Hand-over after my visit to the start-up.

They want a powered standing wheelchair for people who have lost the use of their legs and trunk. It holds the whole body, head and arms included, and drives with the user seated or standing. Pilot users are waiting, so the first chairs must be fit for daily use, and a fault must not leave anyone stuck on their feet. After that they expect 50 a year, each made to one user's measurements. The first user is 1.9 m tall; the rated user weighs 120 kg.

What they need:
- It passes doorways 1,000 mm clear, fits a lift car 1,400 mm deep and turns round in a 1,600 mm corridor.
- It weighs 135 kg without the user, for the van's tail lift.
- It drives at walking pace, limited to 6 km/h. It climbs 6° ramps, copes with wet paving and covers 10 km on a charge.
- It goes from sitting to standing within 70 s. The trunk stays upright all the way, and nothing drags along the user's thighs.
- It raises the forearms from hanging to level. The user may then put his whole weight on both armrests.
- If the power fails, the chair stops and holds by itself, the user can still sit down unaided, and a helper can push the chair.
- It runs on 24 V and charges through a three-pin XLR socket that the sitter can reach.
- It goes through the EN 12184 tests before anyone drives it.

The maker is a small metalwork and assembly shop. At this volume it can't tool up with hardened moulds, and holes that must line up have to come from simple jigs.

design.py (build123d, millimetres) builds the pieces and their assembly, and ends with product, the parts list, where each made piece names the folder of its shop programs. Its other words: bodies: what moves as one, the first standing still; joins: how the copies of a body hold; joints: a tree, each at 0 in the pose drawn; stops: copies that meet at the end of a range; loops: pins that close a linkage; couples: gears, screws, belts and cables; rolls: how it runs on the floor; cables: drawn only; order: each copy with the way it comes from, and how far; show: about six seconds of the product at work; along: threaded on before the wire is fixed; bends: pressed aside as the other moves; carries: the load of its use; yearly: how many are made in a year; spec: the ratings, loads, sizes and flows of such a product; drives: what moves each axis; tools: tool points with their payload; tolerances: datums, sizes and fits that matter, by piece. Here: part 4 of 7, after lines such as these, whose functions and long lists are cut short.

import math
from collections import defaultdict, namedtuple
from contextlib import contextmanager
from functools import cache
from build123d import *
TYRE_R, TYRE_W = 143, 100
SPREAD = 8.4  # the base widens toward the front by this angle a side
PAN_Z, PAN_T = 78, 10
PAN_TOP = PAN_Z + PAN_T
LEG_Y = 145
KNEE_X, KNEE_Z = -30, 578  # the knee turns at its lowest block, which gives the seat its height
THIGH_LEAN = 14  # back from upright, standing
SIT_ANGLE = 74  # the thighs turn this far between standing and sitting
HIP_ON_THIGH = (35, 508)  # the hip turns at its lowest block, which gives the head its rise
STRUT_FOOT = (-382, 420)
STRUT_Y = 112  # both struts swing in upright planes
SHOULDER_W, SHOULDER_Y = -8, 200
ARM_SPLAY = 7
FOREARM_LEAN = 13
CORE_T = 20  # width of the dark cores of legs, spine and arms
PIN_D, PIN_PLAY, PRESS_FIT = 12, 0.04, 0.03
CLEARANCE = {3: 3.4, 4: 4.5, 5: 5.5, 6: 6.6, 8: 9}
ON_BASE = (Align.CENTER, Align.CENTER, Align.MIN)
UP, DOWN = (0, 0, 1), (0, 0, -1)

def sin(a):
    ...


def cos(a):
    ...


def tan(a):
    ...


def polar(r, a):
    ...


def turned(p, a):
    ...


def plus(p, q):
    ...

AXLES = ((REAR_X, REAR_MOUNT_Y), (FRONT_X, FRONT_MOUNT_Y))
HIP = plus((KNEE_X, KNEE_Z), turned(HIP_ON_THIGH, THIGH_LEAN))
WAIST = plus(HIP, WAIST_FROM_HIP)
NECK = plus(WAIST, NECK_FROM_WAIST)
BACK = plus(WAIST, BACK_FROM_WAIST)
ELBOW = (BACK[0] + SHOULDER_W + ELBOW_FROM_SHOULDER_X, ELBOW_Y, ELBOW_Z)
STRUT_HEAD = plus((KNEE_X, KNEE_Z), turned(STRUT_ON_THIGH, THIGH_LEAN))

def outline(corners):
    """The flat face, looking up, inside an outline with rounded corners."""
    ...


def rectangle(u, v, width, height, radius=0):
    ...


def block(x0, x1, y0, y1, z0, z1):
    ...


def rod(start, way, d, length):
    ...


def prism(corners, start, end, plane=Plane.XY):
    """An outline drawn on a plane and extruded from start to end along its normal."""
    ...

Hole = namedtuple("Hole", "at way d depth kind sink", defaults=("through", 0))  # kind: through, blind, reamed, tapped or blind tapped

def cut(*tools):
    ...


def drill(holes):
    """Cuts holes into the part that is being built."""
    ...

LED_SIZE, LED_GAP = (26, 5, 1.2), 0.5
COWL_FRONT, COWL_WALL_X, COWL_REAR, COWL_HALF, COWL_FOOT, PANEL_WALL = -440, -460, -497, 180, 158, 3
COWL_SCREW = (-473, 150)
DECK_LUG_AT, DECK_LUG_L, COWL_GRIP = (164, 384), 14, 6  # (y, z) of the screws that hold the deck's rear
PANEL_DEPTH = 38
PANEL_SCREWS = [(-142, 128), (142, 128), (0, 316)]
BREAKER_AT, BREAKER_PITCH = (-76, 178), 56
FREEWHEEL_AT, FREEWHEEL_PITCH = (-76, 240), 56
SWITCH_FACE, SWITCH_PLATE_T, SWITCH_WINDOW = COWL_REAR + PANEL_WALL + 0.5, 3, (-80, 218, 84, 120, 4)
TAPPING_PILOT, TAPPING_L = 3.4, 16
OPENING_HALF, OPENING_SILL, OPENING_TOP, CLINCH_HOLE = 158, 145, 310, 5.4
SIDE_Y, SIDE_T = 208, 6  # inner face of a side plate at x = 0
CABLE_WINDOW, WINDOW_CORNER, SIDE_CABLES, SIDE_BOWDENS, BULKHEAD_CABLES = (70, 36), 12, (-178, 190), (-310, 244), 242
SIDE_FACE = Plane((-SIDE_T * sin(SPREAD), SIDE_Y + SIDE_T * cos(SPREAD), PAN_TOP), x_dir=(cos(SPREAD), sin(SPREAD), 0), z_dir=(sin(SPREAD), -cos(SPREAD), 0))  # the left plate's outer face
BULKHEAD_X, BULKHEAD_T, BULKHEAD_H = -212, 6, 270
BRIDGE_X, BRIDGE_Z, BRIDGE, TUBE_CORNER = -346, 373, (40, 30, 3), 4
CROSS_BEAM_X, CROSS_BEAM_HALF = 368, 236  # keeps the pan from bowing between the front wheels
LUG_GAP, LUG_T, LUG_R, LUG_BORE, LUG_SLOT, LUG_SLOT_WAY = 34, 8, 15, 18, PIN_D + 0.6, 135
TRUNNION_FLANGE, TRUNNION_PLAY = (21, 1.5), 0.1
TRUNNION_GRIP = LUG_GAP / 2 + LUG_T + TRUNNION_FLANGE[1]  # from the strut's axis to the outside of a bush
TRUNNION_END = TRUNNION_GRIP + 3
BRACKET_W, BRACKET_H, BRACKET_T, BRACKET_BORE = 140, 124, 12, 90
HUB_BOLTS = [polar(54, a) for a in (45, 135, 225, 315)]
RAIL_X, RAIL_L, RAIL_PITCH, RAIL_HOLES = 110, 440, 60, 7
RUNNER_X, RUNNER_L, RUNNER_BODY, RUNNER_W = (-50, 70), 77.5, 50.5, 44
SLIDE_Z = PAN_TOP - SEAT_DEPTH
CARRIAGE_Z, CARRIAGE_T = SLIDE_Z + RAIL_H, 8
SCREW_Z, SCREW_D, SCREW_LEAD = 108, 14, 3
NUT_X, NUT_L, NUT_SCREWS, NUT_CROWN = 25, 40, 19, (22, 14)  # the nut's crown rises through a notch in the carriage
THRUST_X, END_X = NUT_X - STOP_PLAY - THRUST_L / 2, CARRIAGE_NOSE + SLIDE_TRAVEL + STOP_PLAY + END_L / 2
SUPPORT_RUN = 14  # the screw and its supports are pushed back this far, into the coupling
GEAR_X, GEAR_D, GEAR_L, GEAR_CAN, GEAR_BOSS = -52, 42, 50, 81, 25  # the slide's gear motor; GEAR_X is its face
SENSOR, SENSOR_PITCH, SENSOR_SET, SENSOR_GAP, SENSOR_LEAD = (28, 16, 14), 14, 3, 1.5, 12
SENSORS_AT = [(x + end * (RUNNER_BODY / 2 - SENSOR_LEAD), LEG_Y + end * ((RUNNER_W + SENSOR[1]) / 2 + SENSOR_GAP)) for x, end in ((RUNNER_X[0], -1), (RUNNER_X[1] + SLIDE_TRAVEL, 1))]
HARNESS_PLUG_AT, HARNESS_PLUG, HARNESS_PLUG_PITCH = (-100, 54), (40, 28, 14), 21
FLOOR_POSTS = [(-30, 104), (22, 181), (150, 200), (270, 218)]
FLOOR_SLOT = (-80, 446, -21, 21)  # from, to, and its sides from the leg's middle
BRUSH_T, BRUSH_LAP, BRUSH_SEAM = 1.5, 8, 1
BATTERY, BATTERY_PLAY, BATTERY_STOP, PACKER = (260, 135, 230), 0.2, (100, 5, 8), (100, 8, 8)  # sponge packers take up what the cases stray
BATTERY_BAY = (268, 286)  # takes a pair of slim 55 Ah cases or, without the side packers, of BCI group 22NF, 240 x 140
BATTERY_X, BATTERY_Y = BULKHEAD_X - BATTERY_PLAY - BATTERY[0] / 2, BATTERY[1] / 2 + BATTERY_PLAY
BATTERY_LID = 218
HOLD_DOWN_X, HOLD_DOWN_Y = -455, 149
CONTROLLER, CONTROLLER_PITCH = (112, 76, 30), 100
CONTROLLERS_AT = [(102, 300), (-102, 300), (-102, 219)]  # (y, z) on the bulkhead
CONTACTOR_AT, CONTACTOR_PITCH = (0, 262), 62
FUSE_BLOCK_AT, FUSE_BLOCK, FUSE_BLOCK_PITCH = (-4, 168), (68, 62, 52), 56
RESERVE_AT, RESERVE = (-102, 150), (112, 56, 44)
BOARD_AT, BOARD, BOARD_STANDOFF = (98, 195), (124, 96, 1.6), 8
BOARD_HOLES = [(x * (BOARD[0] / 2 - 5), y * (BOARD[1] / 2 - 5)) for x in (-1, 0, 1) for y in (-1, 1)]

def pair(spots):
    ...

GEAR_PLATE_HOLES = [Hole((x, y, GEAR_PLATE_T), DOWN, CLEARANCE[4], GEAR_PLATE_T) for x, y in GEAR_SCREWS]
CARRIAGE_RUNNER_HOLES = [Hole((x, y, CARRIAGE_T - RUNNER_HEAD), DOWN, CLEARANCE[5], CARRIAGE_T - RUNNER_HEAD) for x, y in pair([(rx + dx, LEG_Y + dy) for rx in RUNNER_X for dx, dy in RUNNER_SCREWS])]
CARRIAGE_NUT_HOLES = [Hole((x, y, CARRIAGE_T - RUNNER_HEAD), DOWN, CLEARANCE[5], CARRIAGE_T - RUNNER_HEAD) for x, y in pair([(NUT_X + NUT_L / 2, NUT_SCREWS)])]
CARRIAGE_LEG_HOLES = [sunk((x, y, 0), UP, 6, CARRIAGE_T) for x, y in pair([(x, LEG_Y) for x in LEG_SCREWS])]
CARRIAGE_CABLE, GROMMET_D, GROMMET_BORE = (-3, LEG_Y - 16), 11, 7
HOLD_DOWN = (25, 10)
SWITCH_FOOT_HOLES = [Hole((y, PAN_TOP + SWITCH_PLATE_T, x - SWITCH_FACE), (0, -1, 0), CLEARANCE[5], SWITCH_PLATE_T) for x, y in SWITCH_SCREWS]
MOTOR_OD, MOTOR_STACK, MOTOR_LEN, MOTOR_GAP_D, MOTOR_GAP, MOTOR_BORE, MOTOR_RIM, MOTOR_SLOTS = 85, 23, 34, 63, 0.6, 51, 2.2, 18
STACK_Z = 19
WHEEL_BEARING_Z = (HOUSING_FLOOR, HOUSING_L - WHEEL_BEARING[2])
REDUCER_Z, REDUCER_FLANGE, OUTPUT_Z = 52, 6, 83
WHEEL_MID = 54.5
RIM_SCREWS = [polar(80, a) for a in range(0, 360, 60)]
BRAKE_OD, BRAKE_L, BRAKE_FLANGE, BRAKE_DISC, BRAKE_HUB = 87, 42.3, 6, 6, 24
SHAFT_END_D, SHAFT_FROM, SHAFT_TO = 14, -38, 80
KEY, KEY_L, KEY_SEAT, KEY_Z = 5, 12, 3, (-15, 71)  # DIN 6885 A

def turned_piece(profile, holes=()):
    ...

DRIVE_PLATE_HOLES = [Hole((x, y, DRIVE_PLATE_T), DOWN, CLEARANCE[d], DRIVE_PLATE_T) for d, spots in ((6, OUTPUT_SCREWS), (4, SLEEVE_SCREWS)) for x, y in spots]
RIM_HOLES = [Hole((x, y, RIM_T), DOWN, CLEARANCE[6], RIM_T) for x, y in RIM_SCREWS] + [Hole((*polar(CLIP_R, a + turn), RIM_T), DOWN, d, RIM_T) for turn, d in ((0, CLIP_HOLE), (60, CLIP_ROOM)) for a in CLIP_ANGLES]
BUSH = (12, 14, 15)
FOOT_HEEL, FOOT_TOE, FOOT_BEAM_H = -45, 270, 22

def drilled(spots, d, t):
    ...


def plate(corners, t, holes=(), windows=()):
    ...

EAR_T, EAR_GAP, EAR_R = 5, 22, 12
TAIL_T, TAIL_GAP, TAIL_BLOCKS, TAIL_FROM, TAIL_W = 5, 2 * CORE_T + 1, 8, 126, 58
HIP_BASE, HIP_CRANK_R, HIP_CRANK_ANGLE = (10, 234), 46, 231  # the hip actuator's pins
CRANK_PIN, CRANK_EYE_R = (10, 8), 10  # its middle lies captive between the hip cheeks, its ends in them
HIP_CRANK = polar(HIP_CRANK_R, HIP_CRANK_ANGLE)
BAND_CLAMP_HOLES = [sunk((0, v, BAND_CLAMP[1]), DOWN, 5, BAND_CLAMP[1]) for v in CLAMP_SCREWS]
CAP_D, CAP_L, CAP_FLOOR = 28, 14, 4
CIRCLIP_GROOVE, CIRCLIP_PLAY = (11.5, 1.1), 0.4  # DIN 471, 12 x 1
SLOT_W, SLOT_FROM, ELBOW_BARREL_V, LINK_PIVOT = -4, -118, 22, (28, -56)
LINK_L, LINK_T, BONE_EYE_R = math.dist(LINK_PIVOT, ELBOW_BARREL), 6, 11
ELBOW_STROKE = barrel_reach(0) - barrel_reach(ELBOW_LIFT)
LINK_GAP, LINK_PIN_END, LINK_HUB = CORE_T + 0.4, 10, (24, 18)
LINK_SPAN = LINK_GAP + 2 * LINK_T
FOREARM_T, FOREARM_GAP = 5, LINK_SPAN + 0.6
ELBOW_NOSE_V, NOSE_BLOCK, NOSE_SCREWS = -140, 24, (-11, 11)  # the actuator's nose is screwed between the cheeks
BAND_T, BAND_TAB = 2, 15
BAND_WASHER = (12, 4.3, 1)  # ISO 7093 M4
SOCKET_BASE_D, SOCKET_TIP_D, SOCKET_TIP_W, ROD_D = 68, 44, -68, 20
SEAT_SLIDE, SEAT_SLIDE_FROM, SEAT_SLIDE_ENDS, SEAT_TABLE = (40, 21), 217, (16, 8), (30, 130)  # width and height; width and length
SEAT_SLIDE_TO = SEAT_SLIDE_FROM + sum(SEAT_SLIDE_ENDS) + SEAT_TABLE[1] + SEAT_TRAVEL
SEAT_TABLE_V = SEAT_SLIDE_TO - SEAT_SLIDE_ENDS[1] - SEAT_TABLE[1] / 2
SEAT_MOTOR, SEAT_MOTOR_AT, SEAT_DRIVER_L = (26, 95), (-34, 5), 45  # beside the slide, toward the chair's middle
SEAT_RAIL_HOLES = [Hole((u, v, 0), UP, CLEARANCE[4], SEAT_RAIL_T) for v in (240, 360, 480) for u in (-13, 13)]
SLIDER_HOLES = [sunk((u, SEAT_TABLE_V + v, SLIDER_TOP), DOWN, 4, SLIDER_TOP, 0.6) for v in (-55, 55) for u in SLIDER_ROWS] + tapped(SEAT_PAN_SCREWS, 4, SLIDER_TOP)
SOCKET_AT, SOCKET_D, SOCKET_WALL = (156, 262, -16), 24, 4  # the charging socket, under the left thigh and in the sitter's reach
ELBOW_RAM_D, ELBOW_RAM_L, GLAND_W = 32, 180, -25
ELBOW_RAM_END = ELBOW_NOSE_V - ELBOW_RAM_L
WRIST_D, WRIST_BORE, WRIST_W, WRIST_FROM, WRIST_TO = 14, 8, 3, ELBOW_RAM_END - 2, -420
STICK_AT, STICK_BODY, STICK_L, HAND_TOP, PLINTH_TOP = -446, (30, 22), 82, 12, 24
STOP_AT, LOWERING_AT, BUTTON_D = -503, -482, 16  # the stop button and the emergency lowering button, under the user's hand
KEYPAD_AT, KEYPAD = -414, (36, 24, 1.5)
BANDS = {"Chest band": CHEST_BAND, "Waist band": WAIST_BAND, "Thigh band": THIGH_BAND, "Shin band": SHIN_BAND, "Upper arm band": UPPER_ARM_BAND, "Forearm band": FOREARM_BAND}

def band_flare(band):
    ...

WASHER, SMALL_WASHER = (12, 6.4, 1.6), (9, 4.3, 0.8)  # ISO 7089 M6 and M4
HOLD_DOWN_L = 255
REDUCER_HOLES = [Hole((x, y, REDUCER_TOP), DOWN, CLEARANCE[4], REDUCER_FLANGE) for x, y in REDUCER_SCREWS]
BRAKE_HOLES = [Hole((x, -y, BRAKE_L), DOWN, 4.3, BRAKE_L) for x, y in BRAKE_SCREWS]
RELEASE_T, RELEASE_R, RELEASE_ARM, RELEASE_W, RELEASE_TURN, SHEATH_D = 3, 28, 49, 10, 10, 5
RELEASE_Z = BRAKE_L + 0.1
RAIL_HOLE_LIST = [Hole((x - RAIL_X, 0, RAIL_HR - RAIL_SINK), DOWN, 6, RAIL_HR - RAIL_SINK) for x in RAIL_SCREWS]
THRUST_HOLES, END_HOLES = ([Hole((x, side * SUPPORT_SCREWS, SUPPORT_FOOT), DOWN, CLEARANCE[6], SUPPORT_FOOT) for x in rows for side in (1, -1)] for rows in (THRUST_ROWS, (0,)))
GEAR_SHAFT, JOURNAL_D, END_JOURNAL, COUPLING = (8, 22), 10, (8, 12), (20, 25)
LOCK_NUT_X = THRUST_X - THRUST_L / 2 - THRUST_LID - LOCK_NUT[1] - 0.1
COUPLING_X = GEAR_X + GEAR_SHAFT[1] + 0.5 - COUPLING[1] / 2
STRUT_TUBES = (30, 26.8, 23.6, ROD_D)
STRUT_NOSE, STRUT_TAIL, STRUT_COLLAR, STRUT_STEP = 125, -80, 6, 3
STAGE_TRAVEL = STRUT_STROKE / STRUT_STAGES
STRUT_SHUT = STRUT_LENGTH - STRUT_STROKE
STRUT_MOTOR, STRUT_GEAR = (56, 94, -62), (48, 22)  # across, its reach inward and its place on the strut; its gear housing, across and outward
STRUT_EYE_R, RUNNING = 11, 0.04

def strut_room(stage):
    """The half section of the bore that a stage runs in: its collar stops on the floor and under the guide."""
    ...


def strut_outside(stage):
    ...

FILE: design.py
@cache
def make_strut_case():
    r, (across, long, at) = STRUT_TUBES[0] / 2, STRUT_MOTOR
    with BuildPart() as case:
        add(turned_piece([(0, STRUT_TAIL), (r, STRUT_TAIL), (r, STRUT_NOSE, 0.5), (0, STRUT_NOSE)]))
        stub, (groove, width), clip = (PIN_D - PIN_PLAY) / 2, CIRCLIP_GROOVE, TRUNNION_GRIP + TRUNNION_PLAY
        half = [(12, LUG_GAP / 2 - 0.3), (stub, LUG_GAP / 2 - 0.3), (stub, clip), (groove / 2, clip), (groove / 2, clip + width), (stub, clip + width), (stub, TRUNNION_END - 0.4), (stub - 0.4, TRUNNION_END), (0, TRUNNION_END)]
        add(turned_piece(half + [(r, -z) for r, z in reversed(half)]).moved(Rot(0, 90, 0)))
        add(rod((-STRUT_GEAR[1], 0, at), (1, 0, 0), STRUT_GEAR[0], STRUT_GEAR[1] + r + 2))
        add(rod((r + 1, 0, at), (1, 0, 0), across, long - r - 1))
        cut(turned_piece([(0, STRUT_NOSE), *strut_room(1)]))
    return case.part


def strut_stage(stage):
    return turned_piece([*strut_outside(stage), (STRUT_TUBES[stage] / 2, STRUT_NOSE + STRUT_STEP * stage, 0.5), *strut_room(stage + 1)])


def make_strut_lower_stage():
    return strut_stage(1)


def make_strut_upper_stage():
    return strut_stage(2)


def eye(part, z, r, width, bore):
    with BuildPart() as eyed:
        add(part)
        add(rod((-width / 2, 0, z), (1, 0, 0), 2 * r, width))
        cut(rod((-width, 0, z), (1, 0, 0), bore + RUNNING, 2 * width))
    return eyed.part


def make_strut_rod():
    return eye(turned_piece([*strut_outside(3), (ROD_D / 2, STRUT_SHUT), (0, STRUT_SHUT)]), STRUT_SHUT, STRUT_EYE_R, EAR_GAP - 1.4, PIN_D)


# The actuators of hip, elbows and seats
RAM_ROD, RAM_SPARE, RAM_FLOOR, HIP_RAM_NOSE, HIP_RAM_EYE_R = 12, 1, 70, 158, 12
HIP_RAM_BODY = (40, 14, 48)  # across, above its screw and below it, where a 36 mm gear motor lies alongside
ELBOW_RAM_PIN, CLEVIS_R, CLEVIS_DEPTH = SLOT_FROM - ELBOW_RAM_END, 10, BONE_EYE_R + 2
NOSE_HALF = FOREARM_GAP / 2
NOSE_THREADS = [Hole((side * NOSE_HALF, w, ELBOW_RAM_L - NOSE_BLOCK / 2), (-side, 0, 0), 5, 11.5) for side in (1, -1) for w in NOSE_SCREWS]
SEAT_SLIDE_THREADS = [Hole((*hole.at[:2], 0), UP, 4, 6) for hole in SEAT_RAIL_HOLES]
SEAT_TABLE_THREADS = [Hole((*hole.at[:2], SEAT_SLIDE[1]), DOWN, 4, 8) for hole in SLIDER_HOLES[:4]]


def seat_table(start, end, play):
    """The table's foot runs in a T-slot."""
    half, top = SEAT_TABLE[0] / 2 + play, SEAT_SLIDE[1]
    return [block(-half - 2, half + 2, start, end, 7.5 - play, 12 + play), block(-half, half, start, end, 8, top + play)]


def seat_slide(side):
    """Rail, driver and gear motor; z = 0 is its foot."""
    half, (u, w), r, first = SEAT_SLIDE[0] / 2, SEAT_MOTOR_AT, SEAT_MOTOR[0] / 2, SEAT_SLIDE_FROM + SEAT_SLIDE_ENDS[0]
    with BuildPart() as slide:
        add(block(-half, half, SEAT_SLIDE_FROM, SEAT_SLIDE_TO, 0, w + r))
        add(block(side * (u - r), -side * (half + 0.5), SEAT_SLIDE_FROM, SEAT_SLIDE_FROM + SEAT_DRIVER_L, w - r, w + r))
        add(block(side * u, 0, SEAT_SLIDE_FROM, SEAT_SLIDE_FROM + SEAT_DRIVER_L, 0, w + r))
        add(rod((side * u, SEAT_SLIDE_FROM + SEAT_DRIVER_L, w), (0, 1, 0), 2 * r - 0.5, SEAT_MOTOR[1]))
        cut(*seat_table(first - 0.1, SEAT_SLIDE_TO - SEAT_SLIDE_ENDS[1] + 0.1, RUNNING))
        drill(SEAT_SLIDE_THREADS)
    return slide.part


def make_left_seat_slide():
    return seat_slide(1)


def make_right_seat_slide():
    return seat_slide(-1)


def make_seat_table():
    with BuildPart() as table:
        add(seat_table(SEAT_TABLE_V - SEAT_TABLE[1] / 2, SEAT_TABLE_V + SEAT_TABLE[1] / 2, 0))
        drill(SEAT_TABLE_THREADS)
    return table.part


def hip_crank(swing):
    """The crank pin on the thigh, as (w, v), with the hip bent by this angle."""
    return plus(HIP_ON_THIGH, turned(HIP_CRANK, -THIGH_LEAN - swing))


def hip_reach(swing):
    return math.dist(HIP_BASE, hip_crank(swing))


HIP_STROKE = hip_reach(SIT_ANGLE) - hip_reach(0)


def ram_room(stroke, nose):
    bore, guide = RAM_ROD / 2 + RUNNING, RAM_FLOOR + 2 * RAM_SPARE + STRUT_COLLAR + stroke
    return turned_piece([(0, nose), (bore, nose), (bore, guide), (bore + 2, guide), (bore + 2, RAM_FLOOR), (0, RAM_FLOOR)])


def ram_rod(end):
    r, foot = RAM_ROD / 2, RAM_FLOOR + RAM_SPARE
    return turned_piece([(0, foot), (r + 2, foot), (r + 2, foot + STRUT_COLLAR), (r, foot + STRUT_COLLAR), (r, end), (0, end)])


def make_hip_actuator_case():
    width, above, below = HIP_RAM_BODY
    with BuildPart() as case:
        Cylinder(10, 14, align=ON_BASE)
        add(prism([(-width / 2, -above, 6), (width / 2, -above, 6), (width / 2, below, 16), (-width / 2, below, 16)], 14, HIP_RAM_NOSE))
        cut(ram_room(HIP_STROKE, HIP_RAM_NOSE))
    return eye(case.part, 0, HIP_RAM_EYE_R, TAIL_GAP - 1, PIN_D)


def make_hip_actuator_rod():
    return eye(ram_rod(hip_reach(0)), hip_reach(0), CRANK_EYE_R - 1, CORE_T - 0.6, CRANK_PIN[0])


def make_elbow_actuator_case():
    """From its tail; y points backward, to the cable's gland."""
    r, neck = ELBOW_RAM_D / 2, ELBOW_RAM_L - NOSE_BLOCK
    with BuildPart() as case:
        add(turned_piece([(0, 0), (r, 0, 2), (r, neck), (0, neck)]))
        add(block(-NOSE_HALF, NOSE_HALF, -r, r, neck, ELBOW_RAM_L))
        add(block(-12, 12, 0, SLOT_W - GLAND_W + 3.5, neck, ELBOW_RAM_L))
        cut(ram_room(ELBOW_STROKE, ELBOW_RAM_L))
        drill(NOSE_THREADS)
    return case.part


def make_elbow_actuator_rod():
    half, root = LINK_SPAN / 2, ELBOW_RAM_PIN - CLEVIS_DEPTH
    with BuildPart() as clevis:
        add(ram_rod(root - 1))
        add(prism([(-7, root - 6), (7, root - 6), (CLEVIS_R, ELBOW_RAM_PIN + CLEVIS_R, CLEVIS_R - 1), (-CLEVIS_R, ELBOW_RAM_PIN + CLEVIS_R, CLEVIS_R - 1)], -half, half, Plane.YZ))
        cut(block(-LINK_GAP / 2, LINK_GAP / 2, -12, 12, root, ELBOW_RAM_PIN + 12), rod((-half, 0, ELBOW_RAM_PIN), (1, 0, 0), PIN_D + RUNNING, 2 * half))
    return clevis.part


# ---------------------------------------------------------------- bought electrics but for the joystick
FLANGE_T, TERMINAL_AT, PANEL_NUT = 4, 80, 4
POST_X, POST_D, POST_LUG, BOOT_WALL, BOOT_L, LINK_FUSE_L = (BATTERY_X - TERMINAL_AT, BATTERY_X + TERMINAL_AT), 18, 7, 2.5, 14, 40
CONTROLLER_HOLES = [Hole((side * CONTROLLER_PITCH / 2, 0, FLANGE_T), DOWN, CLEARANCE[4], FLANGE_T) for side in (1, -1)]
CONTACTOR_HOLES = [Hole((0, side * CONTACTOR_PITCH / 2, FLANGE_T), DOWN, CLEARANCE[4], FLANGE_T) for side in (1, -1)]
BREAKER_HOLES = [Hole((0, side * BREAKER_PITCH / 2, 2), DOWN, CLEARANCE[4], 2) for side in (1, -1)]
FUSE_BLOCK_HOLES = [Hole((side * FUSE_BLOCK_PITCH / 2, 0, FLANGE_T), DOWN, CLEARANCE[4], FLANGE_T) for side in (1, -1)]
SENSOR_HOLES = [Hole((side * SENSOR_PITCH / 2, 0, SENSOR[2]), DOWN, CLEARANCE[3], SENSOR[2]) for side in (1, -1)]
HARNESS_PLUG_HOLES = drilled([(0, side * HARNESS_PLUG_PITCH / 2) for side in (1, -1)], CLEARANCE[3], HARNESS_PLUG[2])
FREEWHEEL_HOLES = [Hole((0, side * FREEWHEEL_PITCH / 2, 2), DOWN, CLEARANCE[4], 2) for side in (1, -1)]
FREEWHEEL_BACK, FREEWHEEL_WALL, FREEWHEEL_HUB, FREEWHEEL_ARM, FREEWHEEL_TURN = (40, 36, 20), 2, (12, 8), (44, 10, 6), 40
DRUM_R = RELEASE_ARM * RELEASE_TURN / FREEWHEEL_TURN  # the lever's drum winds in what the brakes' levers travel
SHEATH_ROWS, SHEATH_SEATS = {1: 14.5, -1: 8.5}, {1: (15, 160), -1: (9, 130)}  # a side's depth; an axle's offset, and its nipple's angle on the drum
STICK_BALL, STICK_SHANK, STICK_SINK, STICK_TILT, STOP_TRAVEL = 16, 6, 7, 18, 2.5


def make_battery_packer():
    with BuildPart() as strip:
        Box(*PACKER, align=ON_BASE)
    return strip.part


def make_battery():
    length, width, height = BATTERY
    with BuildPart() as battery:
        with BuildSketch():
            RectangleRounded(length, width, 6)
        extrude(amount=BATTERY_LID)
        with Locations(*[(side * TERMINAL_AT, 0, BATTERY_LID) for side in (1, -1)]):
            Cylinder(POST_D / 2, height - BATTERY_LID, align=ON_BASE)
    return battery.part


def post_cover(reach, width, bore):
    """Covers a post and the lug on it; z = 0 is the level of its lead."""
    low, top = 0.5 - POST_LUG, BATTERY[2] - BATTERY_LID - POST_LUG
    with BuildPart() as cover:
        add(rod((0, 0, low), UP, POST_D + 2 * BOOT_WALL, top + BOOT_WALL - low))
        add(prism(rectangle(reach / 2, 0, reach, width, 2), low, top + BOOT_WALL))
        cut(rod((0, 0, low), UP, bore, top - low))
    return cover.part


def make_terminal_boot():
    return post_cover(BOOT_L, 12, POST_D - 0.6)


def make_link_fuse():
    return post_cover(LINK_FUSE_L, 20, POST_D)


def make_motor_controller():
    width, height, depth = CONTROLLER
    with BuildPart() as controller:
        Box(width, height, FLANGE_T, align=ON_BASE)
        Box(width - 24, height, depth, align=ON_BASE)
        with Locations((0, 0, depth)):
            with GridLocations(10, 1, 8, 1):
                Box(5, height, 12, mode=Mode.SUBTRACT)  # fins
        drill(CONTROLLER_HOLES)
    return controller.part


def make_contactor():
    with BuildPart() as contactor:
        Box(40, CONTACTOR_PITCH + 14, FLANGE_T, align=ON_BASE)
        Cylinder(20, 42, align=ON_BASE)
        with Locations((-10, 0, 42), (10, 0, 42)):
            Cylinder(3, 10, align=ON_BASE)
        drill(CONTACTOR_HOLES)
    return contactor.part


def make_circuit_breaker():
    with BuildPart() as breaker:
        Box(36, BREAKER_PITCH + 14, 2, align=ON_BASE)
        Box(36, BREAKER_PITCH - 12, 18, align=ON_BASE)
        Box(8, 22, 24, align=ON_BASE)
        with Locations((0, -7, -14), (0, 7, -14)):
            Cylinder(3, 14, align=ON_BASE)
        drill(BREAKER_HOLES)
    return breaker.part


def make_fuse_block():
    with BuildPart() as fuses:
        add(prism(rectangle(0, 0, *FUSE_BLOCK[:2], 4), 0, FUSE_BLOCK[2]))
        cut(*[block(hole.at[0] - 6, hole.at[0] + 6, -6, 6, FLANGE_T, FUSE_BLOCK[2]) for hole in FUSE_BLOCK_HOLES])
        drill(FUSE_BLOCK_HOLES)
    return fuses.part


def make_reserve_supply():
    width, height, depth = RESERVE
    with BuildPart() as unit:
        Box(width, height, FLANGE_T, align=ON_BASE)
        add(prism(rectangle(0, 0, width - 24, height, 4), 0, depth))
        drill(CONTROLLER_HOLES)
    return unit.part


def make_slide_sensor():
    with BuildPart() as sensor:
        with BuildSketch():
            Rectangle(*SENSOR[:2])
            with GridLocations(SENSOR_PITCH, 1, 2, 1):
                SlotCenterToCenter(2 * SENSOR_SET, CLEARANCE[3], mode=Mode.SUBTRACT)
        extrude(amount=SENSOR[2])
    return sensor.part


def make_harness_plug():
    return plate(rectangle(0, 0, *HARNESS_PLUG[:2], 3), HARNESS_PLUG[2], HARNESS_PLUG_HOLES)


def make_freewheel_base():
    """Its housing takes the drum, the detents, the switch and the four sheaths' ends."""
    (width, height, depth), (hub, rise), (_, arm, t), wall = FREEWHEEL_BACK, FREEWHEEL_HUB, FREEWHEEL_ARM, FREEWHEEL_WALL
    with BuildPart() as base:
        Box(width + 4, FREEWHEEL_PITCH + 14, 2, align=ON_BASE)
        add(prism(rectangle(0, 0, width, height, 2), -depth, 0))
        add(rod((0, 0, 2), UP, hub + 4, rise - 2.1))
        add([rod((*turned((16, side * (arm / 2 + 2)), side * FREEWHEEL_TURN / 2), 2), UP, 4, rise + t - 2) for side in (1, -1)])
        cut(prism(rectangle(0, 0, width - 2 * wall, height - 2 * wall), wall - depth, -wall), rod((0, 0, -wall), UP, hub + RUNNING, rise + wall))
        cut(*[rod((-u, height / 2 - wall, -row), (0, 1, 0), SHEATH_D + 0.4, wall) for row in SHEATH_ROWS.values() for u, _ in SHEATH_SEATS.values()])
        drill(FREEWHEEL_HOLES)
    return base.part


def make_freewheel_lever():
    """Handle, shaft and cable drum."""
    (length, width, t), (hub, rise) = FREEWHEEL_ARM, FREEWHEEL_HUB
    neck, drum_l = rise + FREEWHEEL_WALL + 0.1, FREEWHEEL_BACK[2] - 2 * FREEWHEEL_WALL - 0.6
    with BuildPart() as lever:
        with BuildSketch():
            Circle(hub / 2 + 4)
            add(outline(rectangle(length / 2, 0, length, width, 4)))
        extrude(amount=t)
        add([rod((0, 0, 0), DOWN, hub, neck), rod((0, 0, -neck), DOWN, 2 * DRUM_R, drum_l)])
    return lever.part


def make_lowering_button():
    r = BUTTON_D / 2
    return turned_piece([(0, -14), (r, -14), (r, 0), (r + 1, 0), (r + 1, 2), (r - 1, 2), (r - 2, 1.4), (0, 1.4)])


def make_keypad():
    """On and off, mode, stand, sit and speed keys under a charge gauge."""
    width, height, t = KEYPAD
    with BuildPart() as keypad:
        add(prism(rectangle(0, 0, width, height, 2), 0, t))
        with BuildSketch(Plane.XY.offset(t)):
            with Locations((0, -2)), GridLocations(12, 10, 3, 2):
                Circle(4)
            with Locations((0, height / 2 - 2.5)):
                Rectangle(width - 8, 2)
        extrude(amount=0.4)
    return keypad.part


def make_slot_brush():
    """Two rows of bristles in one frame, drawn as the leg and its cable part them; z = 0 is its middle."""
    x0, x1, inner, outer = FLOOR_SLOT
    with BuildPart() as brush:
        with BuildSketch():
            add(outline(rectangle((x0 + x1) / 2, (inner + outer) / 2, x1 - x0 + 2 * BRUSH_LAP, outer - inner + 2 * BRUSH_LAP, 8)))
            add(outline(rectangle(KNEE_X + (FOOT_TOE + FOOT_HEEL) / 2, 0, FOOT_TOE - FOOT_HEEL + 1, CORE_T + 0.4)), mode=Mode.SUBTRACT)
            with Locations((CARRIAGE_CABLE[0], CARRIAGE_CABLE[1] - LEG_Y + 2)):
                SlotOverall(12, 8, rotation=90, mode=Mode.SUBTRACT)
            with Locations(((x0 + x1) / 2, 0)):
                Rectangle(x1 - x0, BRUSH_SEAM, mode=Mode.SUBTRACT)
        extrude(amount=BRUSH_T / 2, both=True)
    return brush.part


def make_clinch_nut():
    return turned_piece([(2, -2), (4, -2), (4, 0), (CLINCH_HOLE / 2, 0), (CLINCH_HOLE / 2, 1.4), (2, 1.4)])


def make_charging_socket():
    r = SOCKET_D / 2
    return turned_piece([(0, -22), (r, -22), (r, 0), (r + 3, 0), (r + 3, 2.5), (r - 2, 2.5), (r - 2, -14), (r - 4, -14), (r - 4, 1), (0, 1)])


def make_socket_nut():
    with BuildPart() as nut:
        with BuildSketch():
            RegularPolygon(SOCKET_D / 2 + 3, 6, major_radius=False)
            Circle(SOCKET_D / 2, mode=Mode.SUBTRACT)
        extrude(amount=PANEL_NUT)
    return nut.part


def make_grommet():
    r = GROMMET_D / 2 + 0.15
    return turned_piece([(GROMMET_BORE / 2, -2), (r + 0.8, -2), (r + 0.8, 0), (r, 0), (r, CARRIAGE_T), (GROMMET_BORE / 2, CARRIAGE_T)])

def make_window_grommet():
    length, width = CABLE_WINDOW
    with BuildPart() as grommet:
        for more, depth in ((3, -2), (0.15, SIDE_T)):
            with BuildSketch():
                RectangleRounded(length + 2 * more, width + 2 * more, WINDOW_CORNER + more)
                RectangleRounded(length - 4, width - 4, WINDOW_CORNER - 2, mode=Mode.SUBTRACT)
            extrude(amount=depth)
    return grommet.part


def make_led_strip():
    with BuildPart() as strip:
        Box(*LED_SIZE, align=ON_BASE)
    return strip.part


def make_joystick_base():
    """z = 0 is the face of its seat; the gate stops the stick."""
    r, depth, gate = STICK_BODY[0] / 2, STICK_BODY[1], STICK_SHANK / 2 / cos(STICK_TILT)
    with BuildPart() as base:
        add(turned_piece([(0, -depth), (r, -depth), (r, 0), (r + 2, 0), (r + 2, 2), (r - 3, 6), (gate + (6 + STICK_SINK) * tan(STICK_TILT), 6), (gate, -STICK_SINK), (0, -STICK_SINK)]))
        with Locations((0, 0, -STICK_SINK)):
            Sphere(STICK_BALL / 2 + RUNNING, mode=Mode.SUBTRACT)
    return base.part


def make_joystick():
    r = STICK_SHANK / 2
    with BuildPart() as stick:
        add(turned_piece([(0, 0), (r, 0), (r, 19), (9, 21, 2), (8, 44, 60), (12, STICK_L - 14, 30), (11, STICK_L, 9), (0, STICK_L)]))
        Sphere(STICK_BALL / 2)
    return stick.part


def make_stop_switch():
    r, floor = BUTTON_D / 2, -3 - STOP_TRAVEL
    return turned_piece([(0, -14), (r, -14), (r, 0), (r + 1, 0), (r + 1, 2), (6.05, 2), (6.05, -1), (7, -1), (7, floor), (0, floor)])


def make_stop_button():
    return turned_piece([(0, -3), (6.95, -3), (6.95, -1), (6, -1), (6, 4.5, 1), (0, 4.5)])


# ---------------------------------------------------------------- places, in the order of assembly
PLACES, BODIES, JOINS, STEPS, CLAMPS = defaultdict(list), defaultdict(list), [], [[]], {}
FRONT, REAR, LEFT, RIGHT = (1, 0, 0), (-1, 0, 0), (0, 1, 0), (0, -1, 0)
HANDS = (("Left", 1), ("Right", -1))
SCREW_KINDS = {"Cap screw": "ISO4762", "Button screw": "ISO7380", "Countersunk screw": "ISO10642"}
STANDARD = {"Tapping screw": f"TAPPING 4.2x{TAPPING_L}", "Insert M4": "INSERT M4x6", "Insert M6": "INSERT M6x8", "Nut": "ISO7040 M6", "Washer": "ISO7089 M6", "Small washer": "ISO7089 M4", "Threaded rod": f"ROD M6x{HOLD_DOWN_L}",
            "Rotor bearing inner": "BEARING 6002", "Rotor bearing outer": "BEARING 6002", "Encoder magnet": "MAGNET 6x3"}


def frame(origin, x, z):
    return Plane(Vector(origin), x_dir=x, z_dir=z).location


def toward(origin, z):
    return Plane(Vector(origin), z_dir=Vector(z)).location


def limb(x, y, z):
    return frame((x, y, z), LEFT, FRONT)


def side_on(u, t):
    """Stands a plate that lies as (w, v) in a limb, with its middle at u."""
    return frame((u + t / 2, 0, 0), (0, 0, 1), (-1, 0, 0))


def across(w, v, length, u=0, side=1):
    """Lays a pin of this length through (w, v) of a limb, with its middle at u; it starts on this side."""
    return frame((u + side * length / 2, v, w), (0, 0, 1), (-side, 0, 0))


def point(place, at=(0, 0, 0)):
    return list((place * Pos(*at)).position)


def way(place, local=UP):
    return [round(c, 15) for c in (Pos(-place.position) * place * Pos(*local)).position]


def sided(corners, side, axis=1):
    return [tuple(side * c if k == axis else c for k, c in enumerate(corner)) for corner in corners]


def fit(piece, body, places):
    first = len(PLACES[piece]) + 1
    PLACES[piece] += places if isinstance(places, list) else [places]
    copies = [f"{piece}-{k}" for k in range(first, len(PLACES[piece]) + 1)]
    BODIES[body] += copies
    return copies


def put(copies, source=None, travel=None):
    """One step of the order: from a direction, or without travel along a path."""
    STEPS[-1].append({"put": copies, "from": source, "travel": travel} if travel else {"put": copies, "path": source} if source else {"put": copies})


def join(copies, others, how):
    JOINS.extend([a, b, how] for a in copies for b in others)


def mount(piece, body, places, source=None, travel=None, **joins):
    copies = fit(piece, body, places)
    put(copies, source, travel)
    for how, others in joins.items():
        join(copies, others, how)
    return copies


@contextmanager
def group(name, source, travel=None):
    STEPS.append([])
    yield
    steps = STEPS.pop()
    STEPS[-1].append({"group": name, "steps": steps})
    put([f"@{name}"], source, travel)


def fasten(piece, length, body, place, holes, lift=0, path=None):
    """A screw in each hole of the piece at place, its head lift above the hole's mouth; it comes in straight, or along path."""
    for direction in dict.fromkeys(tuple(hole.way) for hole in holes):
        back = -Vector(direction)
        mount(piece, body, [place * toward(Vector(hole.at) + back * lift, back) for hole in holes if tuple(hole.way) == direction], *([path] if path else [way(place, back), length + 2]))


def screw(kind, d, length, *where, **how):
    """Screws that go into steel or aluminium are set with threadlocker."""
    STANDARD[f"{kind} M{d}x{length}"] = f"{SCREW_KINDS[kind]} M{d}x{length}"
    fasten(f"{kind} M{d}x{length}", length, *where, **how)


def pin(d, length, body, place, tight_in):
    STANDARD[f"Dowel {d}x{length}"] = f"ISO2338 {d}x{length}"
    return mount(f"Dowel {d}x{length}", body, place, way(place, DOWN), length + 2, press=tight_in)


def inserts(size, body, place, spots, shell):
    mount(f"Insert M{size}", body, [place * Pos(*spot) for spot in spots], way(place), 12, press=shell)


def barrel(body, place, grip, length):
    """A cap and its nut, which a screw draws together on what lies between z = 0 and grip."""
    mount("Barrel cap", body, place * Rot(180, 0, 0), way(place, DOWN), 20)
    mount("Barrel nut", body, place * Pos(0, 0, grip), way(place), 20)
    screw("Cap screw", 8, length, body, place, [Hole((0, 0, -CAP_FLOOR), UP, 8, grip)])


def pivot_pin(piece, body, place, grip, cheek, then=None):
    shank = mount(piece, body, place, way(place, DOWN), grip + 8, press=[cheek])
    mount("Circlip", body, place * Pos(0, 0, grip + CIRCLIP_PLAY + 0.05), *([[way(place, (0, 0, 5)), then]] if then else [way(place), 8]), snap=shank)


def strap(name, body, place, length):
    """A band's halves and closure, and the screws of this length that hold its ends."""
    band, turns = BANDS[name], [place, place * Rot(0, 0, 180)]
    halves = mount(name, body, turns, way(place), 60)
    ends = [turn * Pos(band.screw, 0, BAND_T) for turn in turns]
    mount("Band clamp" if band.clamp else "Band washer", body, ends, way(place), 10)
    for end in ends:
        if band.clamp:
            screw("Countersunk screw", 5, length, body, end, BAND_CLAMP_HOLES)
        else:
            screw("Button screw", 4, length, body, end, [Hole((0, 0, BAND_WASHER[2]), DOWN, 4, BAND_T)])
    close_band(name, body, place, halves)


def close_band(name, body, place, halves):
    flare = band_flare(BANDS[name])
    mount(name.replace("band", "closure"), body, place, way(place, (sin(flare), 0, cos(flare))), 170, sew=halves[1:])


def pad(name, body, place, shell, along=450):
    """A pad slides in through its band, then is laid down."""
    # Stuck on with hook-and-loop tape, so that it peels off the screws under it
    return mount(name, body, place, [way(place, (0, 0, 6)), way(place, (0, along, 0))], glue=shell)


def cuff_shell(piece, body, place, spots, rear, *source):
    with group(f"{piece} {len(PLACES[piece]) + 1}", *(source or (way(place, DOWN), 70))):
        shell = mount(piece, body, place)
        inserts(4, body, place, [(side * u, v, rear) for u, v in spots for side in (1, -1)], shell)
    return shell


def hub_frame(x, y, side):
    return frame((x, side * y, TYRE_R), (-side, 0, 0), (0, side, 0))


HUBS = {f"{end} {hand.lower()}": hub_frame(*axle, side) for end, axle in zip(("rear", "front"), AXLES) for hand, side in HANDS}
PAN_AT, BULKHEAD_AT, STRUT_FOOT_AT = Pos(0, 0, PAN_Z), limb(BULKHEAD_X, 0, PAN_TOP), limb(STRUT_FOOT[0], 0, STRUT_FOOT[1])
BOARD_FACE = limb(BULKHEAD_X + BULKHEAD_T, 0, 0)
STOPS_AT = [Pos(BULKHEAD_X - 18 - BATTERY_STOP[0] / 2, 0, PAN_TOP) * Rot(0, 0, turn) * Pos(0, (BATTERY_BAY[1] + BATTERY_STOP[1]) / 2) for turn in (0, 180)]
STOPS_AT += [Pos(BULKHEAD_X - BATTERY_BAY[0] - BATTERY_STOP[1] / 2, 0, PAN_TOP) * Rot(0, 0, 90)]
TIES_AT = [Pos(x, y, PAN_Z) for x, y in pair([(HOLD_DOWN_X, HOLD_DOWN_Y)])]
THIGH_AT = limb(KNEE_X, 0, KNEE_Z) * Rot(-THIGH_LEAN, 0, 0)
LUMBAR_AT, BACK_AT, HEAD_AT = (limb(x, 0, z) for x, z in (HIP, WAIST, NECK))
STRUT_WAY = tuple((Vector(STRUT_HEAD[0], 0, STRUT_HEAD[1]) - Vector(STRUT_FOOT[0], 0, STRUT_FOOT[1])).normalized())
POD_AT = frame((0, 0, 0), FRONT, RIGHT)
PANEL_AT = frame((COWL_REAR, 0, 0), RIGHT, REAR)
SHOULDER_X = BACK[0] + SHOULDER_W


def leg_frame(side):
    return limb(KNEE_X, side * LEG_Y, KNEE_Z)


def arm_frame(side):
    return limb(ELBOW[0], side * ELBOW[1], ELBOW[2]) * Rot(0, 0, side * ARM_SPLAY)


def forearm_frame(side):
    return arm_frame(side) * Rot(-FOREARM_LEAN, 0, 0)


def elbow_ram_frame(side):
    return forearm_frame(side) * frame((0, ELBOW_RAM_END, SLOT_W), (1, 0, 0), (0, 1, 0))


HIP_RAM_AT = THIGH_AT * frame((0, HIP_BASE[1], HIP_BASE[0]), (1, 0, 0), (0, hip_crank(0)[1] - HIP_BASE[1], hip_crank(0)[0] - HIP_BASE[0]))
FREEWHEEL_BASE_AT, BREAKER_BASE_AT = (frame((SWITCH_FACE, *spot), x, REAR) for spot, x in ((FREEWHEEL_AT, RIGHT), (BREAKER_AT, UP)))
STICK_PIVOT = forearm_frame(-1) * Pos(0, STICK_AT, PLINTH_TOP - STICK_SINK)
STOP_BUTTON_AT = forearm_frame(-1) * Pos(0, STOP_AT, HAND_TOP)
CHARGING_AT = THIGH_AT * toward(SOCKET_AT, DOWN)
WRIST_AT = forearm_frame(-1) * frame((0, WRIST_FROM, WRIST_W), (1, 0, 0), (0, -1, 0))


SIDES_AT = {1: SIDE_FACE.location, -1: frame((0, -SIDE_Y, PAN_TOP), (cos(SPREAD), -sin(SPREAD), 0), (-sin(SPREAD), -cos(SPREAD), 0))}


def on_side_plate(side, spot):
    """A place on a side plate's outer face, with z toward the chair's middle."""
    return SIDES_AT[side] * Pos(*spot) * (Pos() if side > 0 else Pos(0, 0, SIDE_T) * Rot(180, 0, 0))


def weld_chassis():
    pan = mount("Pan", "base", PAN_AT)
    sides = mount("Side plate", "base", list(SIDES_AT.values()), UP, 20, weld=pan)
    bulkhead = mount("Bulkhead", "base", BULKHEAD_AT, UP, 320, weld=pan + sides)
    mount("Battery stop", "base", STOPS_AT, UP, 20, weld=pan)
    bridge = mount("Bridge", "base", Pos(BRIDGE_X, 0, BRIDGE_Z), UP, 50, weld=sides)
    lugs = mount("Strut lug", "base", [STRUT_FOOT_AT * side_on(side * STRUT_Y + edge * (LUG_GAP + LUG_T) / 2, LUG_T) for side in (1, -1) for edge in (1, -1)], UP, 30, weld=bridge)
    mount("Hub bracket", "base", [hub * Pos(0, 0, -BRACKET_T) for hub in HUBS.values()], UP, 20, weld=pan)
    mount("Cross beam", "base", Pos(CROSS_BEAM_X, 0, PAN_TOP + BRIDGE[1] / 2), UP, 20, weld=pan)
    mount("Motor plate", "base", limb(GEAR_X, 0, SCREW_Z), UP, 20, weld=pan)
    mount("Floor post", "base", [Pos(x, y, PAN_TOP) for x, y in pair(FLOOR_POSTS)], UP, 20, weld=pan)
    windows = [on_side_plate(side, SIDE_CABLES) * Rot(0, 0, 90) for side in (1, -1)] + [BULKHEAD_AT * Pos(0, BULKHEAD_CABLES, BULKHEAD_T) * Rot(180, 0, 0)]
    for place, plate in zip(windows + [on_side_plate(side, SIDE_BOWDENS) for side in (1, -1)], sides + bulkhead + sides):
        mount("Window grommet", "base", place, way(place, DOWN), 10, press=[plate])
    return lugs


def release_pull(hub):
    """The way along x that a hub's release cable pulls: toward the chair's middle."""
    return 1 if hub.position.X < 0 else -1


def release_frame(hub):
    return hub * Rot(180, 0, 0) * Pos(0, 0, RELEASE_Z) * Rot(0, 0, release_pull(hub) * math.copysign(RELEASE_TURN / 2, hub.position.Y))


def fit_hub(name, hub):
    wheel, rotor, out, inward, flipped = f"{name} wheel", f"{name} rotor", way(hub), way(hub, DOWN), hub * Rot(180, 0, 0)

    def at(z):
        return hub * Pos(0, 0, z)

    def bearing(kind, z, source, inner, outer):
        rings = fit(f"{kind} bearing inner", inner[0], at(z)), fit(f"{kind} bearing outer", outer[0], at(z))
        put(rings[0] + rings[1], source, 80)
        return rings

    def key(z):
        return mount("Key", rotor, hub * frame((SHAFT_END_D / 2 - KEY_SEAT, 0, z), UP, (1, 0, 0)), way(hub, (1, 0, 0)), 8, press=shaft)

    with group(f"{name} hub", out, 70):
        housing = mount("Hub housing", "base", hub)
        near = bearing("Rotor", 0, inward, (rotor,), ("base",))
        stator = fit("Motor stator", "base", at(STACK_Z))
        put(stator + fit("Motor winding", "base", [at(STACK_Z + MOTOR_STACK), at(STACK_Z) * Rot(180, 0, 0)]), out, 70)
        with group(f"{name} rotor", out, 120):
            shaft = mount("Rotor shaft", rotor, hub)
            mount("Motor rotor", rotor, at(STACK_Z), out, 70, glue=shaft)
            far = bearing("Rotor", REDUCER_Z, out, (rotor,), ("base",))
            key(KEY_Z[1])
        with group(f"{name} sleeve", out, 80):
            hub_sleeve = mount("Hub sleeve", wheel, hub)
            low = bearing("Wheel", WHEEL_BEARING_Z[0], inward, ("base",), (wheel,))
        high = bearing("Wheel", WHEEL_BEARING_Z[1], out, ("base",), (wheel,))
        case = fit("Reducer case", "base", hub)
        put(case + fit("Reducer input", rotor, hub) + fit("Reducer output", wheel, hub), out, 40)
        screw("Cap screw", 4, 16, "base", hub, REDUCER_HOLES)
        mount("Drive plate", wheel, at(OUTPUT_Z), out, 10)
        screw("Button screw", 6, 16, wheel, at(OUTPUT_Z), DRIVE_PLATE_HOLES[:4])
        screw("Button screw", 4, 12, wheel, at(OUTPUT_Z), DRIVE_PLATE_HOLES[4:])
        key(KEY_Z[0])
        brake = fit("Brake body", "base", flipped)
        put(brake + fit("Brake disc", rotor, flipped) + fit("Brake lever", f"{name} release", release_frame(hub)), inward, 50)
        screw("Cap screw", 4, 50, "base", flipped, BRAKE_HOLES)
        mount("Encoder magnet", rotor, flipped * Pos(0, 0, -SHAFT_FROM), inward, 10, glue=shaft)
        mount("Encoder", "base", flipped * Pos(0, 0, BRAKE_L), inward, 10, glue=brake)
    for copies, others, how in ((stator, housing, "glue"), (near[0] + far[0], shaft, "press"), (near[1], housing, "press"), (far[1], case, "glue"), (low[0] + high[0], housing, "glue"), (low[1] + high[1], hub_sleeve, "press")):
        join(copies, others, how)
    STANDARD["Cap screw M6x20"] = "ISO4762 M6x20"
    for edge in (1, -1):
        bolts = [hub * toward((x, y, -BRACKET_T), DOWN) for x, y in HUB_BOLTS if x * edge > 0]
        mount("Cap screw M6x20", "base", bolts, [way(hub, (0, 0, -22)), way(hub, (edge * 20, 0, 0)), [0, 0, 320]])
    with group(f"{name} wheel", out, 110):
        tyre = mount("Tyre", wheel, at(WHEEL_MID))
        mount("Rim half", wheel, at(WHEEL_MID) * Rot(0, 180, 0) * Rot(0, 0, 60), inward, 60, press=tyre)
        rim = mount("Rim half", wheel, at(WHEEL_MID), out, 60, press=tyre)
    screw("Cap screw", 6, 16, wheel, at(WHEEL_MID), RIM_HOLES[: len(RIM_SCREWS)])
    mount("Wheel disc", wheel, at(WHEEL_MID), out, 70, snap=rim)


def fit_foot_slide():
    motor_at, screw_at = limb(GEAR_X, 0, SCREW_Z), limb(0, 0, SCREW_Z)
    for side in (1, -1):
        rail_at = Pos(RAIL_X, side * LEG_Y, SLIDE_Z)
        mount("Rail", "base", rail_at, UP, 20)
        screw("Cap screw", 5, 16, "base", rail_at, RAIL_HOLE_LIST)
        for x in reversed(RUNNER_X):
            mount("Runner", "legs", Pos(x, side * LEG_Y, SLIDE_Z), REAR, x - RAIL_X + (RAIL_L + RUNNER_L) / 2 + 2)
    for spot in SENSORS_AT:
        mount("Slide sensor", "base", Pos(*spot, PAN_TOP), UP, 20)
        screw("Button screw", 3, 20, "base", Pos(*spot, PAN_TOP), SENSOR_HOLES)
    mount("Harness plug", "base", Pos(*HARNESS_PLUG_AT, PAN_TOP), UP, 20)
    screw("Button screw", 3, 20, "base", Pos(*HARNESS_PLUG_AT, PAN_TOP), HARNESS_PLUG_HOLES)
    shaft = fit("Slide motor shaft", "lead screw", motor_at)
    put(fit("Slide motor", "base", motor_at) + shaft, [[-GEAR_SHAFT[1] - 0.5, 0, 0], [0, 0, 80]])
    screw("Cap screw", 4, 12, "base", motor_at, GEAR_PLATE_HOLES)
    coupling = mount("Coupling", "lead screw", limb(COUPLING_X, 0, SCREW_Z), FRONT, 20, clamp=shaft)
    thrust_at, end_at = Pos(THRUST_X, 0, SLIDE_Z), Pos(END_X, 0, SLIDE_Z)
    with group("lead screw", [[SUPPORT_RUN, 0, 0], [0, 0, 60]]):
        lead_screw = fit("Lead screw", "lead screw", screw_at)
        put(lead_screw + fit("Lead nut", "legs", Pos(NUT_X + NUT_L / 2, 0, SCREW_Z)))
        mount("Thrust support", "base", thrust_at, REAR, 60)
        mount("Lock nut", "lead screw", limb(LOCK_NUT_X, 0, SCREW_Z), REAR, 30)
        mount("End support", "base", end_at, FRONT, 20)
    join(coupling, lead_screw, "clamp")
    screw("Cap screw", 6, 35, "base", thrust_at, THRUST_HOLES)
    screw("Cap screw", 6, 35, "base", end_at, END_HOLES)
    carriage_at = Pos(0, 0, CARRIAGE_Z)
    with group("legs", UP, 20):
        carriage = mount("Foot carriage", "legs", carriage_at)
        mount("Grommet", "legs", [carriage_at * Pos(*spot) for spot in pair([CARRIAGE_CABLE])], DOWN, 10, press=carriage)
        for side in (1, -1):
            plate_at = leg_frame(side) * side_on(0, CORE_T)
            leg = mount("Leg", "legs", plate_at, UP, 20)
            mount("Bush", "legs", plate_at * Pos(0, 0, (CORE_T - BUSH[2]) / 2), LEFT, 20, press=leg)
        screw("Countersunk screw", 6, 20, "legs", carriage_at, CARRIAGE_LEG_HOLES)
    screw("Button screw", 5, 10, "legs", carriage_at, CARRIAGE_RUNNER_HOLES)
    screw("Button screw", 5, 12, "legs", carriage_at, CARRIAGE_NUT_HOLES)


def fit_electrics():
    units = (("Reserve supply", [RESERVE_AT], CONTROLLER_HOLES), ("Fuse block", [FUSE_BLOCK_AT], FUSE_BLOCK_HOLES), ("Motor controller", CONTROLLERS_AT, CONTROLLER_HOLES), ("Contactor", [CONTACTOR_AT], CONTACTOR_HOLES))
    lowered, past_units = [[42, 0, 0], [0, 0, 340]], [[70, 0, 0], [0, 0, 340]]
    for piece, spots, holes in units:
        for spot in spots:
            mount(piece, "base", BOARD_FACE * Pos(*spot), lowered)
            mount("Small washer", "base", [BOARD_FACE * Pos(*spot) * Pos(*hole.at) for hole in holes], past_units)
            screw("Cap screw", 4, 10, "base", BOARD_FACE * Pos(*spot), holes, lift=SMALL_WASHER[2], path=past_units)
    board_at = BOARD_FACE * Pos(*BOARD_AT, BOARD_STANDOFF)
    mount("Standoff", "base", [board_at * Pos(u, v, -BOARD_STANDOFF) for u, v in BOARD_HOLES], past_units)
    mount("Control board", "base", board_at, past_units)
    screw("Button screw", 3, 6, "base", board_at, [Hole((u, v, BOARD[2]), DOWN, 3, BOARD[2]) for u, v in BOARD_HOLES], path=past_units)
    for k, stop in enumerate(STOPS_AT, 1):
        mount("Battery packer", "base", stop * Pos(0, -(BATTERY_STOP[1] + PACKER[1]) / 2), [[0, 0, 20], [-300, 0, 0]], glue=[f"Battery stop-{k}"])
    mount("Threaded rod", "base", [tie * Pos(0, 0, HOLD_DOWN_L - 9) for tie in TIES_AT], UP, 20)
    mount("Nut", "base", [tie * Rot(180, 0, 0) for tie in TIES_AT], DOWN, 12)
    mount("Switch plate", "base", limb(SWITCH_FACE, 0, 0), UP, 20)
    screw("Button screw", 5, 12, "base", limb(SWITCH_FACE, 0, 0), SWITCH_FOOT_HOLES)
    mount("Circuit breaker", "base", BREAKER_BASE_AT, REAR, 20)
    lever_at = FREEWHEEL_BASE_AT * Pos(0, 0, FREEWHEEL_HUB[1]) * Rot(0, 0, -FREEWHEEL_TURN / 2)
    put(fit("Freewheel base", "base", FREEWHEEL_BASE_AT) + fit("Freewheel lever", "freewheel lever", lever_at), REAR, 30)
    for place, holes in ((BREAKER_BASE_AT, BREAKER_HOLES), (FREEWHEEL_BASE_AT, FREEWHEEL_HOLES)):
        screw("Button screw", 4, 8, "base", place, holes)


def post_frame(end, side, turn):
    """On a battery's rear (0) or front (1) post; its lead leaves along x."""
    return Pos(POST_X[end], side * BATTERY_Y, PAN_TOP + BATTERY_LID + POST_LUG) * Rot(0, 0, turn)


def fit_batteries():
    """They go in last, from the rear: the right one first, which is then pushed across behind the switch plate. They come out the same way
    once the cowl's four screws are undone; the deck then lifts on the struts, to bare the front posts."""
    over_stop = [[0, 0, BATTERY_STOP[2] + 1], [-380, 0, 0]]
    for side, path in ((-1, [[0, 2 * BATTERY_Y, 0], *over_stop]), (1, over_stop)):
        battery = mount("Battery", "base", Pos(BATTERY_X, side * BATTERY_Y, PAN_TOP), path)
    off_post = [0, 0, BATTERY[2] - BATTERY_LID]
    mount("Link fuse", "base", post_frame(1, 1, -90), [off_post, [-320, 0, 0]], clamp=battery)
    for end, side, turn in ((1, -1, 90), (0, -1, -90), (0, 1, -45)):
        mount("Terminal boot", "base", post_frame(end, side, turn), [off_post, [0, (1 - side) * BATTERY_Y * end, 0], [-320, 0, 0]][:: 1 if end else 2], press=[f"Battery-{(3 + side) // 2}"])
    mount("Battery clamp", "base", Pos(HOLD_DOWN_X, 0, PAN_TOP + BATTERY_LID), [[0, 0, 20], [-150, 0, 0]])
    mount("Nut", "base", [tie * Pos(0, 0, PAN_T + BATTERY_LID + HOLD_DOWN[1]) for tie in TIES_AT], UP, 12)
    with group("tail", REAR, 160):
        cowl = mount("Rear cowl", "base", Pos())
        mount("Insert M6", "base", [Pos(x, y, PAN_TOP) * Rot(180, 0, 0) for x, y in pair([COWL_SCREW])], DOWN, 12, press=cowl)
        panel = mount("Rear panel", "base", PANEL_AT, REAR, 40)
        fasten("Tapping screw", TAPPING_L, "base", PANEL_AT, [Hole((u, v, -PANEL_WALL), UP, 4, PANEL_WALL) for u, v in PANEL_SCREWS])
        for hand, _ in HANDS:
            mount(f"{hand} hatch", "base", PANEL_AT * Pos(0, 0, PANEL_DEPTH), REAR, 30, snap=panel)
    screw("Cap screw", 6, 20, "base", PAN_AT, [Hole((x, y, 0), UP, 6, PAN_T) for x, y in pair([COWL_SCREW])])
    screw("Button screw", 4, 12, "base", Pos(), [Hole((COWL_FRONT - COWL_GRIP, side * DECK_LUG_AT[0], DECK_LUG_AT[1]), FRONT, 4, COWL_GRIP) for _, side in HANDS])


def strut_frame(side):
    return frame((STRUT_FOOT[0], side * STRUT_Y, STRUT_FOOT[1]), (0, -side, 0), STRUT_WAY)


STRUT_PARTS = ("case", "lower stage", "upper stage", "rod")


def fit_struts(lugs):
    x, z = polar(LUG_R + 5, LUG_SLOT_WAY)
    for k, (hand, side) in enumerate(HANDS):
        strut = [fit(f"Strut {part}", f"{hand.lower()} strut {part}", strut_frame(side) * Pos(0, 0, stage * STAGE_TRAVEL))[0] for stage, part in enumerate(STRUT_PARTS)]
        put(strut, [[x, 0, z], [-100, 0, 0]])
        for lug, edge in zip(lugs[2 * k:], (1, -1)):
            place = STRUT_FOOT_AT * across(0, 0, 2 * TRUNNION_GRIP, side * STRUT_Y, edge)
            mount("Trunnion bush", "base", place, way(place, DOWN), 16, glue=[lug])
            mount("Circlip", f"{hand.lower()} strut case", place * Pos(0, 0, -TRUNNION_PLAY - 1.05), way(place, DOWN), 8, snap=strut[:1])
